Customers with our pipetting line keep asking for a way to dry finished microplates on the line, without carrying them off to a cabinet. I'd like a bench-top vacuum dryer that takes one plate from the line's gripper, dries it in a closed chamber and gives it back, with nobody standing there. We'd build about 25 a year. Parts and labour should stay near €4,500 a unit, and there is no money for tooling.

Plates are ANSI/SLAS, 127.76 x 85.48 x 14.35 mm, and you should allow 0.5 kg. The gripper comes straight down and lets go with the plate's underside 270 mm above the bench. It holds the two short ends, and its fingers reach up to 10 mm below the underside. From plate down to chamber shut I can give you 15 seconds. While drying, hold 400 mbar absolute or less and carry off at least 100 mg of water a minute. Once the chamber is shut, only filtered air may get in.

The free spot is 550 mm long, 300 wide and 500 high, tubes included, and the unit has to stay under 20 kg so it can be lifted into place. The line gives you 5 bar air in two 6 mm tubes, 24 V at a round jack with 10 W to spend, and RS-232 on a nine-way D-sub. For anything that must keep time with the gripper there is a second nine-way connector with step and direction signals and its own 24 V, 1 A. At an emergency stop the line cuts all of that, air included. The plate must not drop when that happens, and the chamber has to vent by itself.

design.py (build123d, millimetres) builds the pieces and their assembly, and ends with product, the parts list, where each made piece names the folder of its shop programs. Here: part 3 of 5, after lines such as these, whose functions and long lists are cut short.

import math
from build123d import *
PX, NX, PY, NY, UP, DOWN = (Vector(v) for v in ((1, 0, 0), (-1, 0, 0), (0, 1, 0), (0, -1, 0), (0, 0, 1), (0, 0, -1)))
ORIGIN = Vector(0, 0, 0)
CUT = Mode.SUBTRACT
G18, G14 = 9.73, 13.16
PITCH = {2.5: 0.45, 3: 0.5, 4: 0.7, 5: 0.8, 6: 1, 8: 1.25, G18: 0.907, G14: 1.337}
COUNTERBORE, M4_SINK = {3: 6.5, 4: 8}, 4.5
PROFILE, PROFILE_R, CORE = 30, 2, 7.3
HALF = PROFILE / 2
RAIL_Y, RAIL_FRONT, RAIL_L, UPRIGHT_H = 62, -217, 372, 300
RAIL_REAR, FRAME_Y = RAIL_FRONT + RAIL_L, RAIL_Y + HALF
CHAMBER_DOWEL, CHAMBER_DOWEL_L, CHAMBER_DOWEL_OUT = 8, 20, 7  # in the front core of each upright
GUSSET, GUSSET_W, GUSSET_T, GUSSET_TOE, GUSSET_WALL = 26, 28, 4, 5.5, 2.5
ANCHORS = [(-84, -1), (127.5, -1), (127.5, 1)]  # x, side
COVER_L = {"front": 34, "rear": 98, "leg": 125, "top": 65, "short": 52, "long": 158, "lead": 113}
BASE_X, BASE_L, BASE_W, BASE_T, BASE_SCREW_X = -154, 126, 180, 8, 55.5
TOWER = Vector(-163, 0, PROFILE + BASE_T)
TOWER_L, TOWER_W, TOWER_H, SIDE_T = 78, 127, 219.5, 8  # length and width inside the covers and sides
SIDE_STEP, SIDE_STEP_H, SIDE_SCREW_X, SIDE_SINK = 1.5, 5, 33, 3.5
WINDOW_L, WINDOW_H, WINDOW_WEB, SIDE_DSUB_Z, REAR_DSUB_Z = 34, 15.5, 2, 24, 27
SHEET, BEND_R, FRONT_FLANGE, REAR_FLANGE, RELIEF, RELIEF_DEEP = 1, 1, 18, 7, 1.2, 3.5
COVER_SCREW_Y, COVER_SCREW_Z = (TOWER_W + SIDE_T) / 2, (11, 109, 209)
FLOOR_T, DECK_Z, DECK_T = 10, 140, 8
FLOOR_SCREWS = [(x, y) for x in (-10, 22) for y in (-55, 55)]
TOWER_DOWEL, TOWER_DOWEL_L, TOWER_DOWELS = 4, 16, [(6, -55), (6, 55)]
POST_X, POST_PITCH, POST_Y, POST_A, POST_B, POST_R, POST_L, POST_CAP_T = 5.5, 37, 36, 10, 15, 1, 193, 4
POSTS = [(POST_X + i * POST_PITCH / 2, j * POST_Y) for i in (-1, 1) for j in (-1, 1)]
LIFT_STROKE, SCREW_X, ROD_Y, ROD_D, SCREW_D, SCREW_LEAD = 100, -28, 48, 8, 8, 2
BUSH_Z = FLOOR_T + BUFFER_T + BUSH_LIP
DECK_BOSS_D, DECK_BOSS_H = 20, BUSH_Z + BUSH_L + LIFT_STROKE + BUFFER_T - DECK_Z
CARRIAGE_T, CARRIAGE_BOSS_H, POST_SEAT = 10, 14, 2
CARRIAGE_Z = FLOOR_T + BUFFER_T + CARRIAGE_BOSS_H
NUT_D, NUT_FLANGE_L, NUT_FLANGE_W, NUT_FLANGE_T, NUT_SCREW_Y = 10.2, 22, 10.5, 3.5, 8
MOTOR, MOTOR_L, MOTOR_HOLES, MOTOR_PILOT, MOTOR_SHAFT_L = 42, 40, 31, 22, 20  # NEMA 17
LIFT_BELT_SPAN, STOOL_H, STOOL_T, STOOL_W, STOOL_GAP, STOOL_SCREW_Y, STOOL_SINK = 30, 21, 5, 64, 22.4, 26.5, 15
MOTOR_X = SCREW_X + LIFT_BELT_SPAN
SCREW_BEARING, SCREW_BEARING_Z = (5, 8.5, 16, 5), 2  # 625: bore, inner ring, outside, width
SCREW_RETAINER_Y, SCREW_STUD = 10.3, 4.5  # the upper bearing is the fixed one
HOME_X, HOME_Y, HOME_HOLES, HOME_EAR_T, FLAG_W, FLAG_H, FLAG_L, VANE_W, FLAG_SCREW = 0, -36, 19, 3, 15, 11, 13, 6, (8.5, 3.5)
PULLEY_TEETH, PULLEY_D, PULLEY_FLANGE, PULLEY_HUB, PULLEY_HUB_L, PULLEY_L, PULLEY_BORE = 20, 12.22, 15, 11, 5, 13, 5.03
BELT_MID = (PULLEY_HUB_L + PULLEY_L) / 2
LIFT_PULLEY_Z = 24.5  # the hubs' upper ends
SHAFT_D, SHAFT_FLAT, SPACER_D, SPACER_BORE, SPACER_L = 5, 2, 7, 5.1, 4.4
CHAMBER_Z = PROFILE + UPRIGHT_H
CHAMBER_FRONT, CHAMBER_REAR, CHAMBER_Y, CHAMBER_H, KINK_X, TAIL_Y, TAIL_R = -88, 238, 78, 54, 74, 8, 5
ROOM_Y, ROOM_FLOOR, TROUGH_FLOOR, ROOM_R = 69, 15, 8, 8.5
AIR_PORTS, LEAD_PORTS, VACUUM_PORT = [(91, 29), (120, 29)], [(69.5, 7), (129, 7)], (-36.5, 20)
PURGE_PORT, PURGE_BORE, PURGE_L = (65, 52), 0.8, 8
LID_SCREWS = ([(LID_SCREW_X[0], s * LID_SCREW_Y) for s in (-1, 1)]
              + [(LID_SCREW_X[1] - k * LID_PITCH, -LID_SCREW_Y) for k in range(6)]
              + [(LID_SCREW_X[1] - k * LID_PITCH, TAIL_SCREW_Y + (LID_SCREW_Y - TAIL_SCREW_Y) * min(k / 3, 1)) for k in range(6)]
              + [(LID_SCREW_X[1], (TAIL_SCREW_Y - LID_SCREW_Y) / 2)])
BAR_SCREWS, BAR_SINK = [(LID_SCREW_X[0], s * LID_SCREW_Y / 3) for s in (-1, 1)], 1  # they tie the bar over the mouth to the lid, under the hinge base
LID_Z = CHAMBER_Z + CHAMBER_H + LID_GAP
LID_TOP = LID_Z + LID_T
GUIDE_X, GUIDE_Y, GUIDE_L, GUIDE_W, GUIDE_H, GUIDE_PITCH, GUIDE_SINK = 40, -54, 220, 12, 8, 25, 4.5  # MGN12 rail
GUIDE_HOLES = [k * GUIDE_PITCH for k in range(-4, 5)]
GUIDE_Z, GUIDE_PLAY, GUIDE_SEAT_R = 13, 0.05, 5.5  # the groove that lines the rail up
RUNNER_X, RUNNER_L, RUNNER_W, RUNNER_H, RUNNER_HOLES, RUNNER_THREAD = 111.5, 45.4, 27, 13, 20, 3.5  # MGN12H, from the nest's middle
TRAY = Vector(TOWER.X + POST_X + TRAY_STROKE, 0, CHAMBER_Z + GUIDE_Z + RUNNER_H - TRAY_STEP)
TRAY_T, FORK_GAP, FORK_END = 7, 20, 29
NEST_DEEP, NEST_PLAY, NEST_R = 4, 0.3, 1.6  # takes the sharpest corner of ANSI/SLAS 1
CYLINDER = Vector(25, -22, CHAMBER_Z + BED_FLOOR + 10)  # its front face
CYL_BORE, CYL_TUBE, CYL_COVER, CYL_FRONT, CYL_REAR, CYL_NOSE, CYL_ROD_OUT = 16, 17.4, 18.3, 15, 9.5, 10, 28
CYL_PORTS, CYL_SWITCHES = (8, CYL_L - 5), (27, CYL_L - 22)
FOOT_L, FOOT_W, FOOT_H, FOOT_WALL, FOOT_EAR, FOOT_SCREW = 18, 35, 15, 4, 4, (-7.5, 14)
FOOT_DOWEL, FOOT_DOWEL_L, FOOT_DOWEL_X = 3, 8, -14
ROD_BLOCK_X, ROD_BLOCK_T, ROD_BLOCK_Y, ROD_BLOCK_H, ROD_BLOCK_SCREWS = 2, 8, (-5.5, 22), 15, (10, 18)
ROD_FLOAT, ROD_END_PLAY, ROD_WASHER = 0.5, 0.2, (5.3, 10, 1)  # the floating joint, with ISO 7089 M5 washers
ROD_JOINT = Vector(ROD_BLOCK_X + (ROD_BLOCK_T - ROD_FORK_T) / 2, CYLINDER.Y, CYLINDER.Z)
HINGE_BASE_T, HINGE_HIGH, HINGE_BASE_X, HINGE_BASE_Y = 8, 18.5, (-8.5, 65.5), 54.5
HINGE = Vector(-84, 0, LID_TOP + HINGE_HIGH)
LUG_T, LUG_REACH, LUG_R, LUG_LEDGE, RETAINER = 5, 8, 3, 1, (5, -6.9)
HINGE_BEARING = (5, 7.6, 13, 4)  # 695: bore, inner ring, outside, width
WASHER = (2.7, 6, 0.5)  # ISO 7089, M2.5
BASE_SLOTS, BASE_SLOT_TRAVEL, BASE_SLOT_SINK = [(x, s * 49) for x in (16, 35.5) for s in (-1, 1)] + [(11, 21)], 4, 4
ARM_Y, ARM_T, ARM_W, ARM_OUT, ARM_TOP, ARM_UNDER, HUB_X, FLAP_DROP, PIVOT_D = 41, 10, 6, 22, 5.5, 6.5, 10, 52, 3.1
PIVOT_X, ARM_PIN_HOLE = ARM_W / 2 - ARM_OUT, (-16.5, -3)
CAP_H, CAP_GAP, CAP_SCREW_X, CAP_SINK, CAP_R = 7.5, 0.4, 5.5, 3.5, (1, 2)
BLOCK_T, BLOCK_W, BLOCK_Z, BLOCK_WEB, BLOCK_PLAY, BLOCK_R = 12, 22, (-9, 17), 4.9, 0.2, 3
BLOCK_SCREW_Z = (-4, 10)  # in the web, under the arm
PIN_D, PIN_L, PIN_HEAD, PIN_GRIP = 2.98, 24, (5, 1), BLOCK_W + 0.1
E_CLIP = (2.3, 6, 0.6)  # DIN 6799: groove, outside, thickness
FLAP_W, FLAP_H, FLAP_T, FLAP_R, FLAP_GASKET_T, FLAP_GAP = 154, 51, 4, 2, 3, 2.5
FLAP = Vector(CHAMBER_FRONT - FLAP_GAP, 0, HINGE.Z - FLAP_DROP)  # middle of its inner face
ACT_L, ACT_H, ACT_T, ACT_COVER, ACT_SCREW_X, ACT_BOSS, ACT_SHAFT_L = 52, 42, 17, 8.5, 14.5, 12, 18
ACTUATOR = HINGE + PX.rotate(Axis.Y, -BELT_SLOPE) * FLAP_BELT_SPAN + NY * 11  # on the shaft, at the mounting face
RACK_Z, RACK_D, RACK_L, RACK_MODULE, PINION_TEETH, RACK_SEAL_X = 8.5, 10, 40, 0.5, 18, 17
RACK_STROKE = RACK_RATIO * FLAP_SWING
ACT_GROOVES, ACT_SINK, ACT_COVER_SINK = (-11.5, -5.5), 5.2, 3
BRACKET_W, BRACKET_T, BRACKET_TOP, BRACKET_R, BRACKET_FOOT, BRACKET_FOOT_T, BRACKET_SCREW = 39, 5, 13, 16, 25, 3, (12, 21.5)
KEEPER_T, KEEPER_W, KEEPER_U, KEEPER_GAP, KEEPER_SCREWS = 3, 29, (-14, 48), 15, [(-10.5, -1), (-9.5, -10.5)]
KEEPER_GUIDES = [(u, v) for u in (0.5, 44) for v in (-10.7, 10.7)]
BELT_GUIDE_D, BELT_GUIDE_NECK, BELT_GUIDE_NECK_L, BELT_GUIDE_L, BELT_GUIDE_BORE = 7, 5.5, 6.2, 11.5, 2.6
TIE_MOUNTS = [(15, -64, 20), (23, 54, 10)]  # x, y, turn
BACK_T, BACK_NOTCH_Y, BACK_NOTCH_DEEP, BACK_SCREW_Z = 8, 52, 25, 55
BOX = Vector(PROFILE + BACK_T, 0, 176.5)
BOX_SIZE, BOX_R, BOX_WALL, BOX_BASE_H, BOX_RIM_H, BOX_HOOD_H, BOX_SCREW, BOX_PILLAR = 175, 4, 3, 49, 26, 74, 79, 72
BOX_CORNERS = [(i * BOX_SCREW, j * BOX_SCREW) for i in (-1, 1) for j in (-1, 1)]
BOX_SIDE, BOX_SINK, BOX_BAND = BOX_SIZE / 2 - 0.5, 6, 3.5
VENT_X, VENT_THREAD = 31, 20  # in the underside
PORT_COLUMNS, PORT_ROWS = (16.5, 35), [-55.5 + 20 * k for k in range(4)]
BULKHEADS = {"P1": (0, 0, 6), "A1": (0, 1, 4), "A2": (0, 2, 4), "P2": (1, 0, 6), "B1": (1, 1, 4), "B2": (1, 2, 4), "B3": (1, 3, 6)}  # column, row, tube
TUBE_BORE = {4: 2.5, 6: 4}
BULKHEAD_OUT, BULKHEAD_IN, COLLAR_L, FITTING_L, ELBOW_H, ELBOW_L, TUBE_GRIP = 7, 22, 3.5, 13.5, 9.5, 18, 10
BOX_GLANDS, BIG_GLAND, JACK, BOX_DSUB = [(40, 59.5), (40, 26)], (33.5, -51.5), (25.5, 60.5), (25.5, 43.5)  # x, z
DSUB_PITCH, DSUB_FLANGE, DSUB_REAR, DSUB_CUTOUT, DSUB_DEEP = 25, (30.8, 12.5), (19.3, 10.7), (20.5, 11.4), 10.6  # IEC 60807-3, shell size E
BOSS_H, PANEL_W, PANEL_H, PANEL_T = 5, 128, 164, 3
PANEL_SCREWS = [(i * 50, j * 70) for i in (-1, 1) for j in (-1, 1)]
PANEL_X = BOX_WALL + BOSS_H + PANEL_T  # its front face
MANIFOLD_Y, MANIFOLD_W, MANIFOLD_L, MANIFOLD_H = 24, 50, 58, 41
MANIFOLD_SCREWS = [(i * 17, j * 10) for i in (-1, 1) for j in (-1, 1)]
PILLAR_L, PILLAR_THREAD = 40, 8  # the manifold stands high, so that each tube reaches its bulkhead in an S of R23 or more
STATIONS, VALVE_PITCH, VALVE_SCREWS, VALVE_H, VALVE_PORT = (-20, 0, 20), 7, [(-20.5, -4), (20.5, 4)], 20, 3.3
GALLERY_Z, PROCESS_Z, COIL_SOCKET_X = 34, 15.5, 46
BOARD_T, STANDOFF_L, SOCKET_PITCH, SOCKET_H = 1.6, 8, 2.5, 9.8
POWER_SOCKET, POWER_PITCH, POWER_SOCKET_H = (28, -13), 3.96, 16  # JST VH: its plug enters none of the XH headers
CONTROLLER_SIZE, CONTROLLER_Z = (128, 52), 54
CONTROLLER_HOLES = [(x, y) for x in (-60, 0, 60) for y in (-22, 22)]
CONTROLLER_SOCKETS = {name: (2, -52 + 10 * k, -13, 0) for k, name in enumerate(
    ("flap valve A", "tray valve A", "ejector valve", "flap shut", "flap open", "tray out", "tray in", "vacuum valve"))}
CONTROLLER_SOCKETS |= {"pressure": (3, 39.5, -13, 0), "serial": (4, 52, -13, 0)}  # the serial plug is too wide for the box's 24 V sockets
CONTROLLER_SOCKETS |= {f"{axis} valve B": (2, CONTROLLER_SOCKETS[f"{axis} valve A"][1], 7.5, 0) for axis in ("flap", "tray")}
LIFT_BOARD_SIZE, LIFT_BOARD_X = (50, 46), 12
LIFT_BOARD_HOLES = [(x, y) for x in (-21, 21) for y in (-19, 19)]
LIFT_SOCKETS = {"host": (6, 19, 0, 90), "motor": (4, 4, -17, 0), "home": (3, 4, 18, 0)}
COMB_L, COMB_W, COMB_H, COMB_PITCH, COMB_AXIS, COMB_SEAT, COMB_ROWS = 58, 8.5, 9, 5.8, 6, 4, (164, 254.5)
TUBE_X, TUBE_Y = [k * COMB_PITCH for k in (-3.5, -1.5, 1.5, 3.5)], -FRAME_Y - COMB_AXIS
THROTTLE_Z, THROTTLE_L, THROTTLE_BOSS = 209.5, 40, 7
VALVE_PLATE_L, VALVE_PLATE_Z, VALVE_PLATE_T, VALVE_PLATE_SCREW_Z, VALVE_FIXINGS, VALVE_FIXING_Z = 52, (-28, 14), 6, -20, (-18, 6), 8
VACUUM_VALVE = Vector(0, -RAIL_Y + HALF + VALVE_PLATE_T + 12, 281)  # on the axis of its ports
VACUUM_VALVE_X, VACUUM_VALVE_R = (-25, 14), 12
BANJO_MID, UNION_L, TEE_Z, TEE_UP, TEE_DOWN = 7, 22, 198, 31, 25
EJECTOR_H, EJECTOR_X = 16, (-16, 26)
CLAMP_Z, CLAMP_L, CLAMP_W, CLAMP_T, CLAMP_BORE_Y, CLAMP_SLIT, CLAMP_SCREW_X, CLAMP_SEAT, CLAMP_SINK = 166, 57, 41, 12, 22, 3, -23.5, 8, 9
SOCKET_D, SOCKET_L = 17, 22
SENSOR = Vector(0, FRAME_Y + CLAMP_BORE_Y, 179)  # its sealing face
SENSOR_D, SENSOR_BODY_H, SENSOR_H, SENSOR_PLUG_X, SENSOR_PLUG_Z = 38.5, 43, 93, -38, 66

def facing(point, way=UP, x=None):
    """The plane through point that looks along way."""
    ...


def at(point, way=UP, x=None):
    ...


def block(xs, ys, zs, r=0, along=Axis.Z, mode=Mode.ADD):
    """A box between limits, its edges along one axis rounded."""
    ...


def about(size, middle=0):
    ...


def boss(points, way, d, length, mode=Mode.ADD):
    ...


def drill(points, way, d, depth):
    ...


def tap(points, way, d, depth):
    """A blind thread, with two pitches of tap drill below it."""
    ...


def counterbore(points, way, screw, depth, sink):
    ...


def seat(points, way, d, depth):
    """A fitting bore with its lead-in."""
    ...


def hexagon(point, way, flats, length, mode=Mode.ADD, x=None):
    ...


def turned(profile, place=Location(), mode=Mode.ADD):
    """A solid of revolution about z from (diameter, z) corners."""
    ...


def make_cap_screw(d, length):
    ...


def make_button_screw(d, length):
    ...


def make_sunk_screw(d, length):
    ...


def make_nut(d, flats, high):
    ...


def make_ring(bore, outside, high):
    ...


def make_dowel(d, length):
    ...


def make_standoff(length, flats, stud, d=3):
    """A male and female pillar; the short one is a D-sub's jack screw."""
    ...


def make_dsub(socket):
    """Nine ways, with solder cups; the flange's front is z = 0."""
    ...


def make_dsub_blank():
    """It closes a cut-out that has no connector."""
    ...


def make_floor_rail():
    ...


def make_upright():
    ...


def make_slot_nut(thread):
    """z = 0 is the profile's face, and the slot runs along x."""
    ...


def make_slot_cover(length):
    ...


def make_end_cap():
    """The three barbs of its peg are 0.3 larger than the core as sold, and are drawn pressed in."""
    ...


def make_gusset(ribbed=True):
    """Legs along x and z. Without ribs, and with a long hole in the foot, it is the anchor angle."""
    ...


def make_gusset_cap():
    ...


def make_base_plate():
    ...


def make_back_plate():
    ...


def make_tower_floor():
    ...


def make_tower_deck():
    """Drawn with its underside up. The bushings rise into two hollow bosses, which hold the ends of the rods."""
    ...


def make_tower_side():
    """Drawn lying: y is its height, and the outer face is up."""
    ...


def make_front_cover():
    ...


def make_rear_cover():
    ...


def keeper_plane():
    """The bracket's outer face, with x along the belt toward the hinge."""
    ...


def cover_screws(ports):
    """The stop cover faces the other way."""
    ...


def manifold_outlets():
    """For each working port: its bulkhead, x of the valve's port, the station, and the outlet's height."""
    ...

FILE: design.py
def make_ejector():
    """Its suction stem stands in the valve; air enters at +x and leaves by the silencer at -x."""
    with BuildPart() as p:
        block(EJECTOR_X, about(15), about(16, EJECTOR_H), 3, Axis.X)
        boss([(0, 0, -6)], UP, G18, 15)
        hexagon(ORIGIN, UP, 14, 5)
        drill([(0, 0, -6)], UP, 5, EJECTOR_H + 9)
        drill([(EJECTOR_X[1], 0, EJECTOR_H)], NX, 5, 5)
        drill([(EJECTOR_X[1], 0, EJECTOR_H)], NX, 1, EJECTOR_X[1])
        drill([(0, 0, EJECTOR_H)], NX, 2.5, -EJECTOR_X[0])
    return p.part


def clamp_plan():
    with BuildSketch() as plan:
        RectangleRounded(CLAMP_L, CLAMP_W, 1, align=(Align.CENTER, Align.MIN))
    return plan.sketch


def make_sensor_clamp():
    """y = 0 lies on the upright."""
    with BuildPart() as p:
        extrude(clamp_plan(), CLAMP_T / 2, both=True)
        seat([(0, CLAMP_BORE_Y, CLAMP_T / 2)], DOWN, SOCKET_D, CLAMP_T)
        block((-CLAMP_L / 2, 0), about(CLAMP_SLIT, CLAMP_BORE_Y), about(CLAMP_T), mode=CUT)
        counterbore([(s * HALF, CLAMP_W, 0) for s in (-1, 1)], NY, 4, CLAMP_W, CLAMP_W - CLAMP_SEAT)
        counterbore([(CLAMP_SCREW_X, CLAMP_W, 0)], NY, 3, CLAMP_W - CLAMP_BORE_Y, CLAMP_SINK)
        tap([(CLAMP_SCREW_X, CLAMP_BORE_Y, 0)], NY, 3, 11.5)
    return p.part


def make_sensor_body():
    with BuildPart() as p:
        turned([(0, -10), (G14, -10), (G14, 0), (20, 0), (20, 10), (SENSOR_D - 2, 10), (SENSOR_D, 11), (SENSOR_D, SENSOR_BODY_H - 2), (SENSOR_D - 2, SENSOR_BODY_H - 1.5),
                (SENSOR_D - 2, SENSOR_BODY_H), (0, SENSOR_BODY_H)])
        hexagon(ORIGIN, UP, 32, 10)
        drill([(0, 0, -10)], UP, 3.5, 14)
    return p.part


def make_sensor_head():
    """The display lies on the slanted top, and the M12 socket points to -x."""
    slant = facing((0, 0, SENSOR_H - 8), Vector(1, 0, 1.2).rotate(Axis.Z, 15), PY.rotate(Axis.Z, 15))
    with BuildPart() as p:
        boss([(0, 0, SENSOR_BODY_H)], UP, SENSOR_D, SENSOR_H - SENSOR_BODY_H)
        split(bisect_by=slant, keep=Keep.BOTTOM)
        fillet([e for e in p.edges() if e.bounding_box().min.Z > SENSOR_BODY_H + 1], 1.5)
        block((SENSOR_PLUG_X + 4, -8), about(24), about(26, SENSOR_PLUG_Z), 2, Axis.X)
        for z in (-7.5, -2.5, 2.5, 7.5):
            block((SENSOR_PLUG_X + 7, -20), about(25.4), about(1.2, SENSOR_PLUG_Z + z))
        boss([(SENSOR_PLUG_X + 4, 0, SENSOR_PLUG_Z)], NX, 12, 12)
        with BuildSketch(slant):
            RectangleRounded(24, 11, 1)
            with Locations((-8, -14), (0, -19), (8, -14)):
                Circle(2.6)
        extrude(amount=-0.6, mode=CUT)
    return p.part


def make_plug_nut():
    with BuildPart() as p:
        with BuildSketch():
            Circle(9)
            Circle(6, mode=CUT)
            with PolarLocations(9.1, 24):
                Circle(0.55, mode=CUT)
        extrude(amount=10)
    return p.part


def make_sensor_plug():
    """An angled M12 plug: z = 0 is the front of its nut, and the lead leaves toward +x."""
    with BuildPart() as p:
        turned([(0, 8), (12, 8), (12, 10), (18.5, 10), (18.5, 14), (17.5, 14), (17.5, 30), (18.5, 30), (18.5, 33), (0, 33)])
        turned([(0, 0), (14.5, 0), (14.5, 20), (13, 21), (0, 21)], at((0, 0, 22.5), PX))
        hexagon((21, 0, 22.5), PX, 12, 6)
        drill([(27, 0, 22.5)], NX, 5.2, 10)
    return p.part


# Where the pieces stand

def spot(place, x=0, y=0, z=0):
    return (place * Pos(x, y, z)).position


def heading(place, x=0, y=0, z=1):
    return spot(place, x, y, z) - place.position


def tower(x, y, z, way=UP, across=None):
    return at(TOWER + (x, y, z), way, across)


def chamber(x, y, z, way=UP, across=None):
    return at((x, y, CHAMBER_Z + z), way, across)


def hinge(x, y, z, way=UP, across=None):
    return at(HINGE + (x, y, z), way, across)


def actuator(x, y, z, way=UP, across=None):
    return at(ACTUATOR + (x, y, z), way, across)


def box_wall(side, x, z, across=UP):
    return at(BOX + (x, side * BOX_SIDE, z), PY * side, across)


SIDES = (-1, 1)
CORNERS = [(i, j) for i in SIDES for j in SIDES]
BEHIND = Rot(180, 0, 0)
ON_BOX = at(BOX, PX)
ON_PANEL = ON_BOX * Pos(0, 0, PANEL_X)
ON_MANIFOLD = ON_PANEL * Pos(MANIFOLD_Y, PORT_ROWS[2], PILLAR_L)
ON_CONTROLLER = ON_PANEL * Pos(0, CONTROLLER_Z, STANDOFF_L)
ON_LIFT_BOARD = tower(LIFT_BOARD_X, 0, DECK_Z - STANDOFF_L, DOWN)
ON_KEEPER = keeper_plane().location
ON_VALVE_PLATE = at((0, HALF - RAIL_Y, VACUUM_VALVE.Z), PY, NX)
ON_CLAMP = Pos(0, FRAME_Y, CLAMP_Z)
LOW_GUSSETS = [at((i * PROFILE, j * RAIL_Y, PROFILE), UP, PX * i) for i, j in CORNERS]
TOP_GUSSETS = [chamber(PROFILE, s * RAIL_Y, 0, DOWN) for s in SIDES]
ANGLES = [at((x, s * FRAME_Y, 0), UP, PY * s) for x, s in ANCHORS]
FLAT_LEG, STANDING_LEG = at((HALF, 0, 0)), at((0, 0, HALF), PX, UP)
RAIL_BOLTS = [g * FLAT_LEG for g in LOW_GUSSETS] + [a * STANDING_LEG * Rot(0, 0, 90) for a in ANGLES]
UPRIGHT_BOLTS = [g * STANDING_LEG for g in LOW_GUSSETS + TOP_GUSSETS]
BACK_BOLTS = [at((PROFILE, i * RAIL_Y, BOX.Z + j * BACK_SCREW_Z), PX, UP) for i, j in CORNERS]
BASE_BOLTS = [at((BASE_X + i * BASE_SCREW_X, j * RAIL_Y, PROFILE)) for i, j in CORNERS]
CLAMP_BOLTS = [ON_CLAMP * at((s * HALF, 0, 0), PY, UP) for s in SIDES]
VALVE_BOLTS = [ON_VALVE_PLATE * at((s * HALF, VALVE_PLATE_SCREW_Z, 0), UP, PY) for s in SIDES]
COMBS = [at((0, -FRAME_Y, z + s * (COMB_W / 2 + 0.1)), NY, PX * s) for z in COMB_ROWS for s in SIDES]
NEEDLES = [at((x, TUBE_Y - THROTTLE_BOSS, THROTTLE_Z), NY) for x in TUBE_X]
COMB_BOLTS = [c * at((-HALF, 0, 0), UP, PY) for c in COMBS]
TOWER_SIDES = [tower(0, s * TOWER_W / 2, 0, PY * s, NX * s) for s in SIDES]
TOWER_COVERS = [tower(s * (TOWER_L / 2 + SHEET), 0, 0, NX * s, NY * s) for s in SIDES]
DSUB_BLANKS = [side * Pos(0, SIDE_DSUB_Z, WINDOW_WEB + 1) for side in TOWER_SIDES]
DSUBS = [tower(TOWER_L / 2, 0, REAR_DSUB_Z, PX), box_wall(1, *BOX_DSUB, NX) * Pos(0, 0, 1)]
DSUB_STACKS = [(SHEET, -1), (0, -1 - BOX_WALL)]  # where jack screw and nut bear

PULLEYS = [hinge(0, ACTUATOR.Y + BRACKET_T + KEEPER_T, 0, PY, UP), actuator(0, BRACKET_T + KEEPER_T, 0, PY, UP),
           tower(SCREW_X, 0, LIFT_PULLEY_Z, DOWN, NX), tower(MOTOR_X, 0, LIFT_PULLEY_Z, DOWN)]
HINGE_BEARINGS = [hinge(0, s * (HINGE_BASE_Y - HINGE_BEARING[3]), 0, PY * s) for s in SIDES]
SCREW_BEARINGS = [tower(SCREW_X, 0, z) for z in (SCREW_BEARING_Z, DECK_Z + DECK_T - SCREW_BEARING[3])]
RETAINERS = [hinge(RETAINER[0], s * HINGE_BASE_Y, RETAINER[1], PY * s) for s in SIDES] + [tower(SCREW_X, s * SCREW_RETAINER_Y, DECK_Z + DECK_T) for s in SIDES]
PIVOT_PINS = [hinge(PIVOT_X, s * ARM_Y + BLOCK_W / 2, -FLAP_DROP, PY) for s in SIDES]
BOX_VENT = at(BOX + (VENT_X, 0, -BOX_SIDE), DOWN, PY)
RACKS = [actuator(-s * RACK_STROKE / 2, -ACT_T / 2, s * RACK_Z, UP * s, PX * s) for s in (1, -1)]
PORTS = {name: box_wall(-1, PORT_COLUMNS[column], PORT_ROWS[row]) for name, (column, row, tube) in BULKHEADS.items()}
PORTS_4, PORTS_6 = ([PORTS[name] for name in PORTS if BULKHEADS[name][2] == tube] for tube in (4, 6))
AIR_VALVES = [ON_MANIFOLD * Pos(0, y, MANIFOLD_H) for y in STATIONS]
OUTLETS = {name: ON_MANIFOLD * at((-MANIFOLD_W / 2, y, z), NX) for name, x, y, z in manifold_outlets()}
INLETS = {name: ON_MANIFOLD * at((0, -MANIFOLD_L / 2, z), NY, NX) for name, z in (("P1", PROCESS_Z), ("P2", GALLERY_Z))}
DRIVE_PORTS = [actuator(ACT_L / 2 + ACT_COVER, -ACT_T / 2, s * RACK_Z, PX) for s in SIDES] + [chamber(x, y, 0, DOWN) for x, y in AIR_PORTS]
FITTINGS = DRIVE_PORTS + [OUTLETS[name] for name in ("A1", "A2", "B1", "B2")]
FLOOR_ELBOWS = [chamber(x, y, TROUGH_FLOOR) * Rot(0, 0, turn) for (x, y), turn in zip(AIR_PORTS, (240, -25))]
CYLINDER_ELBOWS = [at(CYLINDER + (x, CYL_COVER / 2, 0), PY, way) for x, way in zip(CYL_PORTS, (PX, NX))]
SOCKETS = {name: board * Pos(x, y, BOARD_T) * Rot(0, 0, turn) for board, sockets in ((ON_CONTROLLER, CONTROLLER_SOCKETS), (ON_LIFT_BOARD, LIFT_SOCKETS))
           for name, (ways, x, y, turn) in sockets.items()}
SOCKETS["power"] = ON_CONTROLLER * Pos(*POWER_SOCKET, BOARD_T)
EJECTOR = Pos(VACUUM_VALVE + (sum(VACUUM_VALVE_X) / 2, 0, VACUUM_VALVE_R))
EJECTOR_ELBOW = EJECTOR * at((EJECTOR_X[1], 0, EJECTOR_H), PX, DOWN)
TEE = Vector(VACUUM_VALVE_X[0] - BANJO_MID, VACUUM_VALVE.Y, TEE_Z)
RISER = Vector(*VACUUM_PORT, TEE_Z)
ACROSS = (RISER - TEE).normalized()
BANJOS = [at(VACUUM_VALVE + PX * VACUUM_VALVE_X[0], NX, DOWN), at(SENSOR + DOWN * SOCKET_L, DOWN, NX), at(TEE + DOWN * TEE_DOWN, DOWN, ACROSS)]
SENSOR_ELBOW = SENSOR + (-47, 0, -SOCKET_L - BANJO_MID)
SENSOR_PLUG = at(SENSOR + (SENSOR_PLUG_X, 0, SENSOR_PLUG_Z), NX, DOWN)
UNION_FLOOR = UNION_L - TUBE_GRIP
PIPES = {"Valve pipe": (TEE + UP * (TEE_UP - TUBE_GRIP), spot(BANJOS[0], UNION_FLOOR, 0, BANJO_MID)),
         "Cross pipe": (TEE + ACROSS * UNION_FLOOR, RISER - ACROSS * UNION_FLOOR),
         "Chamber pipe": (RISER + UP * UNION_FLOOR, Vector(*VACUUM_PORT, CHAMBER_Z - 6)),
         "Sensor pipe": (SENSOR_ELBOW + PX * UNION_FLOOR, spot(BANJOS[1], UNION_FLOOR, 0, BANJO_MID))}

# The ways of tubes and leads between their ends
SHEATH = "#ececea plastic"
COIL_LEAD_RISE, RIBBON_BEND = 75, 3.5
WAYS = {
    "A1": [(-13, -90, 132), (1, -107, 122), (19, -120, 124), (40, -121, 134)],
    "B1": [(-3, -88, 131), (10, -99, 117), (26, -113, 113), (54, -124, 128), (67, -115, 138)],
    "B2": [(18, -90, 135), (38, -115, 137), (57, -119, 154)],
    "A2": [(28, -102, 141), (37, -112, 150), (48, -110, 159)],
    "flap 1": [(-16, -87, 297), (-8, -95, 322), (7, -104, 350), (23, -105, 371), (39, -96, 390), (53, -69, 406), (49, -44, 413), (33, -26, 417)],
    "flap 2": [(-5, -87, 297), (2, -96, 323), (16, -105, 350), (32, -106, 372), (47, -97, 391), (59, -71, 411), (54, -45, 423), (37, -27, 432)],
    "tray 1": [(26, -84, 289), (45, -59, 295), (66, -33, 286), (84, 3, 277), (88, 19, 286)],
    "tray 2": [(33, -78, 287), (53, -56, 292), (80, -32, 285), (104, 1, 277), (115, 22, 290)],
    "gauge": [(-40, 35, 158)],
    "B3": [(75, -119, 170), (77, -129, 135), (74, -120, 98), (63, -98, 79), (44, -64, 74), (27, -38, 90), (23, -31, 140), (24, -29, 225)],
    "flap shut": [(8, -15, 440), (22, -8, 428), (34, 7, 415), (40, 28, 404), (39, 62, 402), (34, 81, 389), (24, 82, 359), (15, 81, 333)],
    "flap open": [(8, -20, 442), (23, -11, 432), (37, 3, 418), (45, 26, 406), (45, 62, 402), (42, 81, 389), (30, 82, 359), (19, 81, 333)],
    "tray out": [(85, -9, 347), (98, 0, 355), (92, 9, 359), (77, 8, 357)],
    "tray in": [(170, -10, 344), (155, -5, 349), (137, 4, 351)],
    "tray out below": [(62, 20, 302), (58, 50, 303), (52, 76, 312), (38, 85, 322), (22, 84, 325)],
    "tray in below": [(122, 17, 301), (100, 40, 303), (68, 68, 316), (42, 85, 327), (21, 86, 329)],
    "bundle": [(16, 78, 190), (24, 91, 184), (32, 102, 172), (35, 110, 147), (39, 118, 118), (54, 127, 113), (68, 125, 121)],
    "bundle inside": [(74, 61, 131), (76, 53, 152), (77, 51, 185), (88, 38, 207)],
    "vacuum valve": [(57, 66, 289), (78, 95, 302), (102, 118, 295), (115, 130, 270), (106, 130, 247), (87, 122, 237)],
    "vacuum valve inside": [(86, 58, 237), (104, 42, 233), (102, 22, 222)],
    "pressure": [(-50, 104, 203), (-27, 118, 190), (-2, 126, 178), (28, 129, 171), (59, 130, 174), (75, 126, 191)],
    "pressure inside": [(91, 55, 184), (118, 60, 187), (119, 60, 210), (89, 46, 217)],
    "power": [(72, 60, 236), (86, 46, 230), (90, 32, 220)],
    "serial": [(72, 67, 221), (86, 65, 222), (87, 54, 219)],
    "host": [(-135, -3, 84), (-130, -6, 104), (-131, 0, 130)],
    "motor": [(-138, 10, 125), (-145, 16, 142)],
    "home": [(-156, -48, 55), (-141, -46, 55), (-131, -38, 57), (-128, -25, 75), (-129, -21, 115), (-143, -18, 140)],
    "spare start": [(-17, -82, 67), (-57, -73, 68), (-88, -56, 62)],
    "spare end": [(-62, -42, 74), (-80, -74, 74), (-91, -106, 61), (-83, -119, 54), (-74, -96, 48), (-70, -50, 40), (-76, -20, 24), (-110, -10, 8),
                  (-190, -21, 3), (-221, -40, 3), (-232, -60, 4), (-240, -90, 3)],
}
COIL, COIL_RADII, COIL_LAYERS, COIL_SLOPE, COIL_OVAL = Vector(-65, 0, 50.5), (48, 41.8, 35.6), 3, 0.18, 1.1
THROTTLE_FLOOR, COMB_REACH = THROTTLE_L / 2 - TUBE_GRIP, COMB_ROWS[1] + COMB_W + 1 - THROTTLE_Z
FITTING_FLOOR, BULKHEAD_FLOOR = FITTING_L + COLLAR_L - TUBE_GRIP, BULKHEAD_OUT + COLLAR_L - TUBE_GRIP


def throttle_tube(x, way, through, port, floor):
    start = Vector(x, TUBE_Y, THROTTLE_Z) + way * THROTTLE_FLOOR
    return 4, TUBE_BORE[4], (start, way, COMB_REACH - THROTTLE_FLOOR), WAYS[through], (spot(port, z=floor), -heading(port), TUBE_GRIP + 0.5)


def in_elbow(place, way):
    return spot(place, ELBOW_L - TUBE_GRIP, 0, ELBOW_H), heading(place, 1, 0, 0) * way, TUBE_GRIP + 0.5


def inside_bulkhead(name):
    return spot(PORTS[name], z=TUBE_GRIP - BULKHEAD_IN), NY, TUBE_GRIP + 0.5


TUBES = {f"Tube {name}": throttle_tube(x, DOWN, name, PORTS[name], BULKHEAD_FLOOR) for x, name in zip(TUBE_X, ("A1", "B1", "B2", "A2"))}
TUBES |= {f"Tube {name}": throttle_tube(x, UP, name, port, FITTING_FLOOR) for x, name, port in zip(TUBE_X, ("flap 1", "flap 2", "tray 1", "tray 2"), DRIVE_PORTS)}
TUBES["Gauge tube"] = 8, 6, (spot(BANJOS[2], UNION_FLOOR, 0, BANJO_MID), ACROSS, TUBE_GRIP + 1), WAYS["gauge"], (SENSOR_ELBOW + NY * UNION_FLOOR, PY, TUBE_GRIP + 1)
TUBES |= {f"Box tube {name}": (d, TUBE_BORE[d], (spot(port, z=FITTING_FLOOR), NY, TUBE_GRIP + 0.5), [], inside_bulkhead(bulkhead))
          for name, d, port, bulkhead in (("drive", 4, OUTLETS["A1"], "A1"), ("process", 6, OUTLETS["B3"], "B3"))}
TUBES["Box tube supply"] = 6, TUBE_BORE[6], in_elbow(INLETS["P1"], 1), [], inside_bulkhead("P1")
TUBES |= {f"Cylinder tube {name}": (4, TUBE_BORE[4], in_elbow(start, 1), [], in_elbow(end, -1)) for name, start, end in zip(("front", "rear"), CYLINDER_ELBOWS, FLOOR_ELBOWS)}
TUBES["Tube B3"] = 6, TUBE_BORE[6], (spot(PORTS["B3"], z=BULKHEAD_FLOOR), NY, TUBE_GRIP + 0.5), WAYS["B3"], in_elbow(EJECTOR_ELBOW, -1)


def make_pipe(start, end):
    return make_ring(6, 8, (end - start).length)


PLACES = {
    "Floor rail": [at((RAIL_FRONT, s * RAIL_Y, HALF), PX) for s in SIDES],
    "Upright": [at((0, s * RAIL_Y, PROFILE)) for s in SIDES],
    "End cap": [at((x, s * RAIL_Y, HALF), way) for x, way in ((RAIL_FRONT, NX), (RAIL_REAR, PX)) for s in SIDES],
    "Gusset": LOW_GUSSETS + TOP_GUSSETS,
    "Gusset cap": LOW_GUSSETS[:1],
    "Anchor angle": ANGLES,
    "Gusset screw": [b * Pos(0, 0, GUSSET_T) for b in RAIL_BOLTS + UPRIGHT_BOLTS + [g * FLAT_LEG for g in TOP_GUSSETS]],
    "Slot nut M6": RAIL_BOLTS + UPRIGHT_BOLTS + BACK_BOLTS,
    "Slot nut M4": BASE_BOLTS + CLAMP_BOLTS + VALVE_BOLTS,
    "Slot nut M3": COMB_BOLTS,
    "Front rail strip": [at((BASE_X + BASE_L / 2, s * RAIL_Y, PROFILE)) for s in SIDES],
    "Rear rail strip": [at((RAIL_REAR, s * RAIL_Y, PROFILE), UP, NX) for s in SIDES],
    "Leg strip": [at((i * HALF, j * FRAME_Y, PROFILE), PY * j, UP) for i, j in CORNERS],
    "Lead strip": [chamber(HALF, FRAME_Y, -HALF, PY, DOWN)],
    "Top strip": [chamber(-HALF, -FRAME_Y, -COVER_L["top"], NY, UP)],
    "Short strip": [chamber(HALF, -FRAME_Y, -COVER_L["top"], NY, UP)],
    "Long strip": [chamber(-HALF, FRAME_Y, 0, PY, DOWN)],
    "Base plate": [Pos(BASE_X, 0, PROFILE)],
    "Base screw": [b * Pos(0, 0, BASE_T - M4_SINK) for b in BASE_BOLTS],
    "Back plate": [ON_BOX * Pos(0, 0, -BACK_T)],
    "Back screw": [b * Pos(0, 0, BACK_T) for b in BACK_BOLTS],

    "Tower floor": [tower(0, 0, 0)],
    "Tower dowel": [tower(x, y, -BASE_T) for x, y in TOWER_DOWELS],
    "Floor screw": [tower(x, y, FLOOR_T) for x, y in FLOOR_SCREWS],
    "Tower deck": [tower(0, 0, DECK_Z + DECK_T, DOWN)],
    "Tower side": TOWER_SIDES,
    "Side screw": [side * Pos(s * SIDE_SCREW_X, y, SIDE_T - SIDE_SINK) for side in TOWER_SIDES for s in SIDES for y in (FLOOR_T / 2, DECK_Z + DECK_T / 2)],
    "Front cover": TOWER_COVERS[:1],
    "Rear cover": TOWER_COVERS[1:],
    "Tower cover screw": [cover * Pos(s * COVER_SCREW_Y, z, 0) * BEHIND for cover in TOWER_COVERS for s in SIDES for z in COVER_SCREW_Z],
    "Dsub blank": DSUB_BLANKS,
    "Blank screw": [b * Pos(s * DSUB_PITCH / 2, 0, 0) for b in DSUB_BLANKS for s in SIDES],
    "Blank nut": [side * at((s * DSUB_PITCH / 2, SIDE_DSUB_Z, 0), DOWN) for side in TOWER_SIDES for s in SIDES],
    "Dsub plug": DSUBS[:1],
    "Dsub socket": DSUBS[1:],
    "Jack screw": [d * Pos(s * DSUB_PITCH / 2, 0, front) for d, (front, back) in zip(DSUBS, DSUB_STACKS) for s in SIDES],
    "Jack screw nut": [d * at((s * DSUB_PITCH / 2, 0, back), DOWN, PY) for d, (front, back) in zip(DSUBS, DSUB_STACKS) for s in SIDES],
    "Guide rod": [tower(SCREW_X, s * ROD_Y, 0) for s in SIDES],
    "Rod set screw": [tower(SCREW_X - ROD_D / 2 - 6, s * ROD_Y, FLOOR_T / 2, NX) for s in SIDES],
    "Buffer ring": [tower(SCREW_X, s * ROD_Y, z, way) for z, way in ((FLOOR_T, UP), (DECK_Z + DECK_BOSS_H, DOWN)) for s in SIDES],
    "Ball bushing": [tower(SCREW_X, s * ROD_Y, BUSH_Z) for s in SIDES],
    "Lift carriage": [tower(0, 0, CARRIAGE_Z)],
    "Post": [tower(x, y, CARRIAGE_Z + CARRIAGE_T - POST_SEAT) for x, y in POSTS],
    "Post cap": [tower(x, y, CARRIAGE_Z + CARRIAGE_T - POST_SEAT + POST_L) for x, y in POSTS],
    "Post screw": [tower(x, y, CARRIAGE_Z + M4_SINK, DOWN) for x, y in POSTS],
    "Lead screw": [tower(SCREW_X, 0, DECK_Z + DECK_T)],
    "Bearing nut": [tower(SCREW_X, 0, DECK_Z + DECK_T)],
    "Lead nut": [tower(SCREW_X, 0, CARRIAGE_Z + CARRIAGE_T)],
    "Nut screw": [tower(SCREW_X, s * NUT_SCREW_Y, CARRIAGE_Z + CARRIAGE_T) for s in SIDES],
    "Screw bearing inner": SCREW_BEARINGS,
    "Screw bearing outer": SCREW_BEARINGS,
    "Motor stool": [tower(MOTOR_X, 0, FLOOR_T)],
    "Stool screw": [tower(MOTOR_X, s * STOOL_SCREW_Y, FLOOR_T + STOOL_T) for s in SIDES],
    "Lift motor": [tower(MOTOR_X, 0, FLOOR_T + STOOL_H)],
    "Lift rotor": [tower(MOTOR_X, 0, FLOOR_T + STOOL_H)],
    "Motor screw": [tower(MOTOR_X + i * MOTOR_HOLES / 2, j * MOTOR_HOLES / 2, FLOOR_T + STOOL_SINK, DOWN) for i, j in CORNERS],
    "Pulley": PULLEYS,
    "Pulley set screw": [p * at((SHAFT_FLAT + 3, 0, PULLEY_HUB_L / 2), PX) for p in PULLEYS],
    "Lift belt": [tower(SCREW_X, 0, LIFT_PULLEY_Z - BELT_MID)],
    "Spacer": [b * Pos(0, 0, -SPACER_L) for b in HINGE_BEARINGS] + [at(ROD_JOINT + NX * SPACER_L / 2, PX)],
    "Home switch": [tower(HOME_X, HOME_Y, FLOOR_T)],
    "Home switch screw": [tower(HOME_X + s * HOME_HOLES / 2, HOME_Y, FLOOR_T + HOME_EAR_T) for s in SIDES],
    "Home flag": [tower(HOME_X, HOME_Y, CARRIAGE_Z, DOWN, NY)],
    "Flag screw": [tower(HOME_X + FLAG_SCREW[0], HOME_Y + s * FLAG_SCREW[1], CARRIAGE_Z - SHEET, DOWN) for s in SIDES],
    "Lift board": [ON_LIFT_BOARD],

    "Chamber": [chamber(0, 0, 0)],
    "Chamber dowel": [chamber(-HALF, s * RAIL_Y, CHAMBER_DOWEL_OUT - CHAMBER_DOWEL_L) for s in SIDES],
    "Purge nozzle": [chamber(*PURGE_PORT, 0, DOWN)],
    "Lid gasket": [chamber(0, 0, CHAMBER_H)],
    "Lid": [Pos(0, 0, LID_Z)],
    "Lid screw": [Pos(x, y, LID_TOP) for x, y in LID_SCREWS],
    "Bar screw": [Pos(x, y, LID_TOP - BAR_SINK) for x, y in BAR_SCREWS],
    "Ball rail": [chamber(GUIDE_X, GUIDE_Y, GUIDE_Z)],
    "Ball rail screw": [chamber(GUIDE_X + x, GUIDE_Y, GUIDE_Z + GUIDE_H - GUIDE_SINK) for x in GUIDE_HOLES],
    "Rail runner": [chamber(TRAY.X + RUNNER_X, GUIDE_Y, GUIDE_Z)],
    "Tray": [Pos(TRAY)],
    "Tray screw": [Pos(TRAY + (RUNNER_X + i * RUNNER_HOLES / 2, GUIDE_Y + j * RUNNER_HOLES / 2, TRAY_T)) for i, j in CORNERS],
    "Microplate": [Pos(TRAY + UP * (TRAY_T - NEST_DEEP))],
    "Tray cylinder": [Pos(CYLINDER)],
    "Piston rod": [Pos(CYLINDER)],
    "Cylinder switch": [Pos(CYLINDER + PX * x) for x in CYL_SWITCHES],
    "Cylinder foot": [chamber(CYLINDER.X, CYLINDER.Y, TROUGH_FLOOR)],
    "Foot dowel": [chamber(CYLINDER.X + FOOT_DOWEL_X, CYLINDER.Y + s * FOOT_SCREW[1], TROUGH_FLOOR + FOOT_EAR - FOOT_DOWEL_L) for s in SIDES],
    "Foot screw": [chamber(CYLINDER.X + FOOT_SCREW[0], CYLINDER.Y + s * FOOT_SCREW[1], TROUGH_FLOOR + FOOT_EAR) for s in SIDES],
    "Nose nut": [at(CYLINDER + NX * FOOT_WALL, NX)],
    "Rod block": [Pos(ROD_BLOCK_X, CYLINDER.Y, TRAY.Z)],
    "Rod washer": [at(ROD_JOINT + PX * s * SPACER_L / 2, PX * s) for s in SIDES],
    "Rod nut": [at(ROD_JOINT + PX * s * (SPACER_L / 2 + ROD_WASHER[2]), PX * s) for s in SIDES],
    "Rod block screw": [Pos(ROD_BLOCK_X, CYLINDER.Y + y, TRAY.Z + TRAY_T - NEST_DEEP) for y in ROD_BLOCK_SCREWS],
    "Chamber gland": [chamber(x, y, 0, DOWN) for x, y in LEAD_PORTS],
    "Elbow 4": FLOOR_ELBOWS + CYLINDER_ELBOWS,
    "Large tie mount": [Pos(*TIE_MOUNTS[0][:2], LID_TOP) * Rot(0, 0, TIE_MOUNTS[0][2])],
    "Small tie mount": [Pos(*TIE_MOUNTS[1][:2], LID_TOP) * Rot(0, 0, TIE_MOUNTS[1][2])],

    "Hinge base": [hinge(0, 0, -HINGE_HIGH)],
    "Hinge base screw": [hinge(x, y, HINGE_BASE_T - BASE_SLOT_SINK - HINGE_HIGH) for x, y in BASE_SLOTS],
    "Hinge bearing inner": HINGE_BEARINGS,
    "Hinge bearing outer": HINGE_BEARINGS,
    "Retaining washer": RETAINERS,
    "Retaining screw": [washer * Pos(0, 0, WASHER[2]) for washer in RETAINERS],
    "Hinge shaft": [hinge(0, 0, 0, PY, UP)],
    "Flap arm": [hinge(0, s * ARM_Y, 0, NY) for s in SIDES],
    "Arm cap": [hinge(0, s * ARM_Y, 0, NY) for s in SIDES],
    "Arm cap screw": [hinge(i * CAP_SCREW_X, j * ARM_Y, CAP_H - CAP_SINK) for i, j in CORNERS],
    "Flap block": [at(FLAP + (-FLAP_T, s * ARM_Y, 0), NY) for s in SIDES],
    "Pivot pin": PIVOT_PINS,
    "Pivot clip": [pin * Pos(0, 0, -PIN_GRIP - E_CLIP[2]) for pin in PIVOT_PINS],
    "Flap": [at(FLAP, PX)],
    "Flap screw": [at(FLAP + (-FLAP_T - BLOCK_WEB, s * ARM_Y, z), NX) for s in SIDES for z in BLOCK_SCREW_Z],
    "Flap gasket": [at(FLAP, PX)],
    "Actuator bracket": [actuator(0, 0, 0)],
    "Bracket screw": [Pos(ACTUATOR.X + s * BRACKET_SCREW[0], ACTUATOR.Y + BRACKET_SCREW[1], LID_TOP + HINGE_BASE_T + BRACKET_FOOT_T) for s in SIDES],
    "Actuator body": [actuator(0, 0, 0)],
    "Actuator port cover": [actuator(ACT_L / 2, 0, 0)],
    "Actuator stop cover": [actuator(-ACT_L / 2, -ACT_T, 0, UP, NX)],
    **{name: [actuator(-ACT_L / 2 - ACT_COVER, -ACT_T / 2, z, NX)] for name, z in (("Shut stop bolt", RACK_Z), ("Open stop bolt", -RACK_Z))},
    "Pinion shaft": [actuator(0, 0, 0, PY, UP)],
    "Pinion bearing": [actuator(0, s * 4 - ACT_T / 2, 0, PY * s) for s in SIDES],
    "Rack piston": RACKS,
    "Piston seal": [rack * at((s * RACK_SEAL_X, 0, 0), PX) for rack in RACKS for s in SIDES],
    "Actuator switch": [actuator(x, y, ACT_H / 2) for x, y in zip((12, -6), ACT_GROOVES)],
    "Actuator screw": [actuator(s * ACT_SCREW_X, ACT_SINK - ACT_T, 0, NY) for s in SIDES],
    "Flap belt": [ON_KEEPER * Pos(0, 0, KEEPER_T + BELT_MID)],
    "Belt keeper": [ON_KEEPER],
    "Keeper screw": [ON_KEEPER * Pos(u, v, KEEPER_T) for u, v in KEEPER_SCREWS],
    "Belt guide": [ON_KEEPER * Pos(u, v, KEEPER_T) for u, v in KEEPER_GUIDES],
    "Belt guide screw": [ON_KEEPER * Pos(u, v, KEEPER_T + BELT_GUIDE_L) for u, v in KEEPER_GUIDES],

    "Box base": [ON_BOX],
    "Box screw": [ON_BOX * Pos(x, y, BOX_WALL) for x, y in BOX_CORNERS],
    "Box cover": [ON_BOX * Pos(0, 0, BOX_BASE_H)],
    "Cover screw": [ON_BOX * Pos(x, y, BOX_BASE_H + BOX_RIM_H - BOX_SINK) for x, y in BOX_CORNERS],
    "Mounting panel": [ON_PANEL * Pos(0, 0, -PANEL_T)],
    "Panel screw": [ON_PANEL * Pos(x, y, 0) for x, y in PANEL_SCREWS],
    "Manifold": [ON_MANIFOLD],
    "Manifold pillar": [ON_MANIFOLD * Pos(x, y, 0) * BEHIND for x, y in MANIFOLD_SCREWS],
    "Manifold screw": [ON_MANIFOLD * Pos(x, y, -PILLAR_L - PANEL_T) * BEHIND for x, y in MANIFOLD_SCREWS],
    "Drive valve": AIR_VALVES[:2],
    "Ejector valve": AIR_VALVES[2:],
    "Air valve screw": [ON_MANIFOLD * Pos(x, station + y, MANIFOLD_H + VALVE_H) for station in STATIONS for x, y in VALVE_SCREWS],
    "Silencer": [ON_MANIFOLD * at((s * 2 * VALVE_PITCH, MANIFOLD_L / 2, GALLERY_Z), PY) for s in SIDES],
    "Elbow 6": [*INLETS.values(), EJECTOR_ELBOW],
    "Fitting 4": FITTINGS,
    "Fitting collar 4": [f * Pos(0, 0, FITTING_L) for f in FITTINGS],
    "Fitting 6": [OUTLETS["B3"]],
    "Fitting collar 6": [OUTLETS["B3"] * Pos(0, 0, FITTING_L)],
    "Bulkhead 4": PORTS_4,
    "Bulkhead nut 4": PORTS_4,
    "Bulkhead collar 4": [p * Pos(0, 0, BULKHEAD_OUT) for p in PORTS_4],
    "Bulkhead 6": PORTS_6,
    "Bulkhead nut 6": PORTS_6,
    "Bulkhead collar 6": [p * Pos(0, 0, BULKHEAD_OUT) for p in PORTS_6],
    "Metal gland": [box_wall(1, *g) for g in BOX_GLANDS],
    "Metal gland nut": [box_wall(1, *g, PX) * Pos(0, 0, -BOX_WALL) * BEHIND for g in BOX_GLANDS],
    "Large gland": [box_wall(1, *BIG_GLAND, PX)],
    "Large gland nut": [box_wall(1, *BIG_GLAND) * Pos(0, 0, -BOX_WALL) * BEHIND],
    "Box vent": [BOX_VENT],

    "Box vent nut": [BOX_VENT * Pos(0, 0, -BOX_WALL) * BEHIND],
    "Power jack": [box_wall(1, *JACK)],
    "Power jack nut": [box_wall(1, *JACK) * Pos(0, 0, -BOX_WALL) * BEHIND],
    "Controller board": [ON_CONTROLLER],
    "Standoff": [board * Pos(x, y, -STANDOFF_L) for board, holes in ((ON_LIFT_BOARD, LIFT_BOARD_HOLES), (ON_CONTROLLER, CONTROLLER_HOLES)) for x, y in holes],
    **{f"Socket {n} way": [SOCKETS[name] for name, socket in (CONTROLLER_SOCKETS | LIFT_SOCKETS).items() if socket[0] == n] for n in (2, 3, 4, 6)},
    "Power socket": [SOCKETS["power"]],

    "Tube comb": COMBS,
    "Comb screw": [b * Pos(0, 0, COMB_SEAT) for b in COMB_BOLTS],
    "Throttle": [Pos(x, TUBE_Y, THROTTLE_Z) for x in TUBE_X],
    "Throttle needle": NEEDLES,
    "Throttle nut": NEEDLES,
    **{name: [Pos(tube[2][0])] for name, tube in TUBES.items()},
    **{name: [at(start, end - start, (end - start).cross(Vector(1, 1, 1)))] for name, (start, end) in PIPES.items()},
    "Valve plate": [ON_VALVE_PLATE],
    "Valve plate screw": [b * Pos(0, 0, VALVE_PLATE_T) for b in VALVE_BOLTS] + [ON_VALVE_PLATE * Pos(-x, VALVE_FIXING_Z, 0) * BEHIND for x in VALVE_FIXINGS],
    "Vacuum valve": [Pos(VACUUM_VALVE)],
    "Valve coil": [Pos(VACUUM_VALVE)],
    "Vent filter": [at(VACUUM_VALVE + PX * VACUUM_VALVE_X[1], PX)],
    "Ejector": [EJECTOR],
    "Large banjo": BANJOS[:2],
    "Small banjo": BANJOS[2:],
    "Vacuum tee": [at(TEE, UP, ACROSS)],
    "Vacuum elbow": [at(RISER, UP, -ACROSS), at(SENSOR_ELBOW, NY)],
    "Vacuum union": [chamber(*VACUUM_PORT, 0, DOWN)],
    "Sensor clamp": [ON_CLAMP],
    "Clamp fixing screw": [b * Pos(0, 0, CLAMP_SEAT) for b in CLAMP_BOLTS],
    "Clamp screw": [ON_CLAMP * at((CLAMP_SCREW_X, CLAMP_W - CLAMP_SINK, 0), PY)],
    "Sensor socket": [Pos(SENSOR + DOWN * SOCKET_L)],
    "Sensor body": [Pos(SENSOR)],
    "Sensor head": [Pos(SENSOR)],
    "Sensor plug": [SENSOR_PLUG],
    "Plug nut": [SENSOR_PLUG],
}
PLACES["Actuator cover screw"] = [PLACES[name][0] * at((ACT_COVER - ACT_COVER_SINK, y, z), PX)
                                  for name, ports in (("Actuator port cover", True), ("Actuator stop cover", False)) for y, z in cover_screws(ports)]
PLACES["Box tube drive"] = [Pos(spot(OUTLETS[name], z=FITTING_FLOOR)) for name in ("A1", "A2", "B1", "B2")]
PLACES["Box tube supply"] = [Pos(in_elbow(inlet, 1)[0]) for inlet in INLETS.values()]
PLACES["Board screw"] = [s * Pos(0, 0, STANDOFF_L + BOARD_T) for s in PLACES["Standoff"]]


def placed(name, piece):
    return [place * piece for place in PLACES[name]]


def copies(name, *numbers):
    return [f"{name}-{k}" for k in numbers or range(1, len(PLACES[name]) + 1)]


def every(*names):
    return [copy for name in names for copy in copies(name)]


def put(names, way=UP, travel=40):
    return {"put": [names] if isinstance(names, str) else names, "from": list(way), "travel": travel}


def fit(name, *numbers, travel=25, also=()):
    """Steps that bring copies in along their own axis; also: other parts of the same unit."""
    ways = {}
    for k in numbers or range(1, len(PLACES[name]) + 1):
        ways.setdefault(tuple(round(v, 4) + 0 for v in heading(PLACES[name][k - 1])), []).append([f"{part}-{k}" for part in (name, *also)])
    return [put(names, way, travel) for way, units in ways.items() for names in (units if also else [sum(units, [])])]


def aside(name, steps, way, travel):
    return [{"group": name, "steps": steps}, put("@" + name, way, travel)]


def made(name, material, finish):
    return {name: {"folder": name.lower().replace(" ", "_"), "material": material, "finish": finish}}


def bought(what, finish, material, grams, *threads, **more):
    return {"bought": what, "finish": finish, "material": material, "grams": grams, **({"threads": list(threads)} if threads else {}), **more}


def thread(male, d, start, end, pitch=None):
    start, end = (list(Vector(0, 0, v) if isinstance(v, (int, float)) else Vector(v)) for v in (start, end))
    return {"male": male, "d": d, "pitch": pitch or PITCH[d], "from": start, "to": end}


def lead(d, finish, *stops):
    """A cable or hose through points; a (point, heading) pair sets the heading there, else it follows its neighbours."""
    points = [Vector(s[0] if len(tuple(s)) == 2 else s) for s in stops]
    ways = [Vector(s[1]) if len(tuple(s)) == 2 else (points[k + 1] - points[k]).normalized() + (points[k] - points[k - 1]).normalized() for k, s in enumerate(stops)]
    return {"d": d, "finish": finish, "through": [["frame", list(p), list(w.normalized())] for p, w in zip(points, ways)]}


def into(socket, high=SOCKET_H):
    return spot(SOCKETS[socket], z=high), -heading(SOCKETS[socket])


def coil_lead(name, valve, end):
    """From a coil's plug, over the valves and down to the board."""
    plug, socket = spot(valve, end * COIL_SOCKET_X, 0, VALVE_H + 6), spot(SOCKETS[name], z=COIL_LEAD_RISE)
    between = 0.6 * plug + 0.4 * socket
    return lead(2.2, "red plastic", (plug, PX), (plug.X + 14, between.Y, between.Z), (socket, NX), into(name))


def through_gland(x, z, high):
    return [(spot(box_wall(1, x, z), z=depth), NY) for depth in (high, -9)]


def switch_lead(name, i, j, *start):
    """Down the far upright's rear slot, through the large gland and on to the board; i and j are its place in the bundle."""
    lane, x, y = Vector(1.5 * i, 0, 1.5 * j), HALF + 1.5 * i, FRAME_Y - 5.1 + 1.4 * j
    over = spot(SOCKETS[name], z=SOCKET_H)
    return lead(2.7, SHEATH, *start, ((x, y, 310), DOWN), ((x, y, 204), DOWN), *(lane + p for p in WAYS["bundle"]),
                *((p + lane, way) for p, way in through_gland(*BIG_GLAND, 24)), *(lane + p for p in WAYS["bundle inside"]), over + (26, 10, -2), into(name))


def spare_coil():
    radii = [r for layer in range(COIL_LAYERS) for r in COIL_RADII[::-1 if layer % 2 else 1]]
    for k in range(8 * len(radii) - 6):
        out = NX.rotate(Axis.Z, -45 * k) * radii[k // 8]
        yield COIL + (out.X, COIL_OVAL * out.Y, COIL_SLOPE * out.X + 6.2 * (k // 8 // len(COIL_RADII)))


if __name__ == "__main__":
    assembly = Compound(children=[
        *placed("Floor rail", make_floor_rail()),  # Floor rail
        *placed("Upright", make_upright()),  # Upright
        *placed("End cap", make_end_cap()),  # End cap
        *placed("Gusset", make_gusset()),  # Gusset
        *placed("Gusset cap", make_gusset_cap()),  # Gusset cap
        *placed("Anchor angle", make_gusset(ribbed=False)),  # Anchor angle
        *placed("Gusset screw", make_cap_screw(6, 12)),  # Gusset screw
        *placed("Slot nut M6", make_slot_nut(6)),  # Slot nut M6
        *placed("Slot nut M4", make_slot_nut(4)),  # Slot nut M4
        *placed("Slot nut M3", make_slot_nut(3)),  # Slot nut M3
        *placed("Front rail strip", make_slot_cover(COVER_L["front"])),  # Front rail strip
        *placed("Rear rail strip", make_slot_cover(COVER_L["rear"])),  # Rear rail strip
        *placed("Leg strip", make_slot_cover(COVER_L["leg"])),  # Leg strip
        *placed("Top strip", make_slot_cover(COVER_L["top"])),  # Top strip
        *placed("Short strip", make_slot_cover(COVER_L["short"])),  # Short strip
        *placed("Long strip", make_slot_cover(COVER_L["long"])),  # Long strip
        *placed("Lead strip", make_slot_cover(COVER_L["lead"])),  # Lead strip
        *placed("Base plate", make_base_plate()),  # Base plate
        *placed("Base screw", make_cap_screw(4, 10)),  # Base screw
        *placed("Back plate", make_back_plate()),  # Back plate
        *placed("Back screw", make_sunk_screw(6, 16)),  # Back screw
        *placed("Tower floor", make_tower_floor()),  # Tower floor
        *placed("Tower dowel", make_dowel(TOWER_DOWEL, TOWER_DOWEL_L)),  # Tower dowel
        *placed("Floor screw", make_cap_screw(4, 16)),  # Floor screw
        *placed("Tower deck", make_tower_deck()),  # Tower deck
        *placed("Tower side", make_tower_side()),  # Tower side
        *placed("Side screw", make_cap_screw(3, 10)),  # Side screw
        *placed("Front cover", make_front_cover()),  # Front cover
        *placed("Rear cover", make_rear_cover()),  # Rear cover
        *placed("Tower cover screw", make_button_screw(3, 6)),  # Tower cover screw
        *placed("Dsub blank", make_dsub_blank()),  # Dsub blank
        *placed("Blank screw", make_cap_screw(3, 6)),  # Blank screw
        *placed("Blank nut", make_nut(3, 5.5, 2.4)),  # Blank nut
        *placed("Dsub plug", make_dsub(socket=False)),  # Dsub plug
        *placed("Dsub socket", make_dsub(socket=True)),  # Dsub socket
        *placed("Jack screw", make_standoff(4.8, 4.75, 7)),  # Jack screw
        *placed("Jack screw nut", make_nut(3, 5.5, 2.4)),  # Jack screw nut
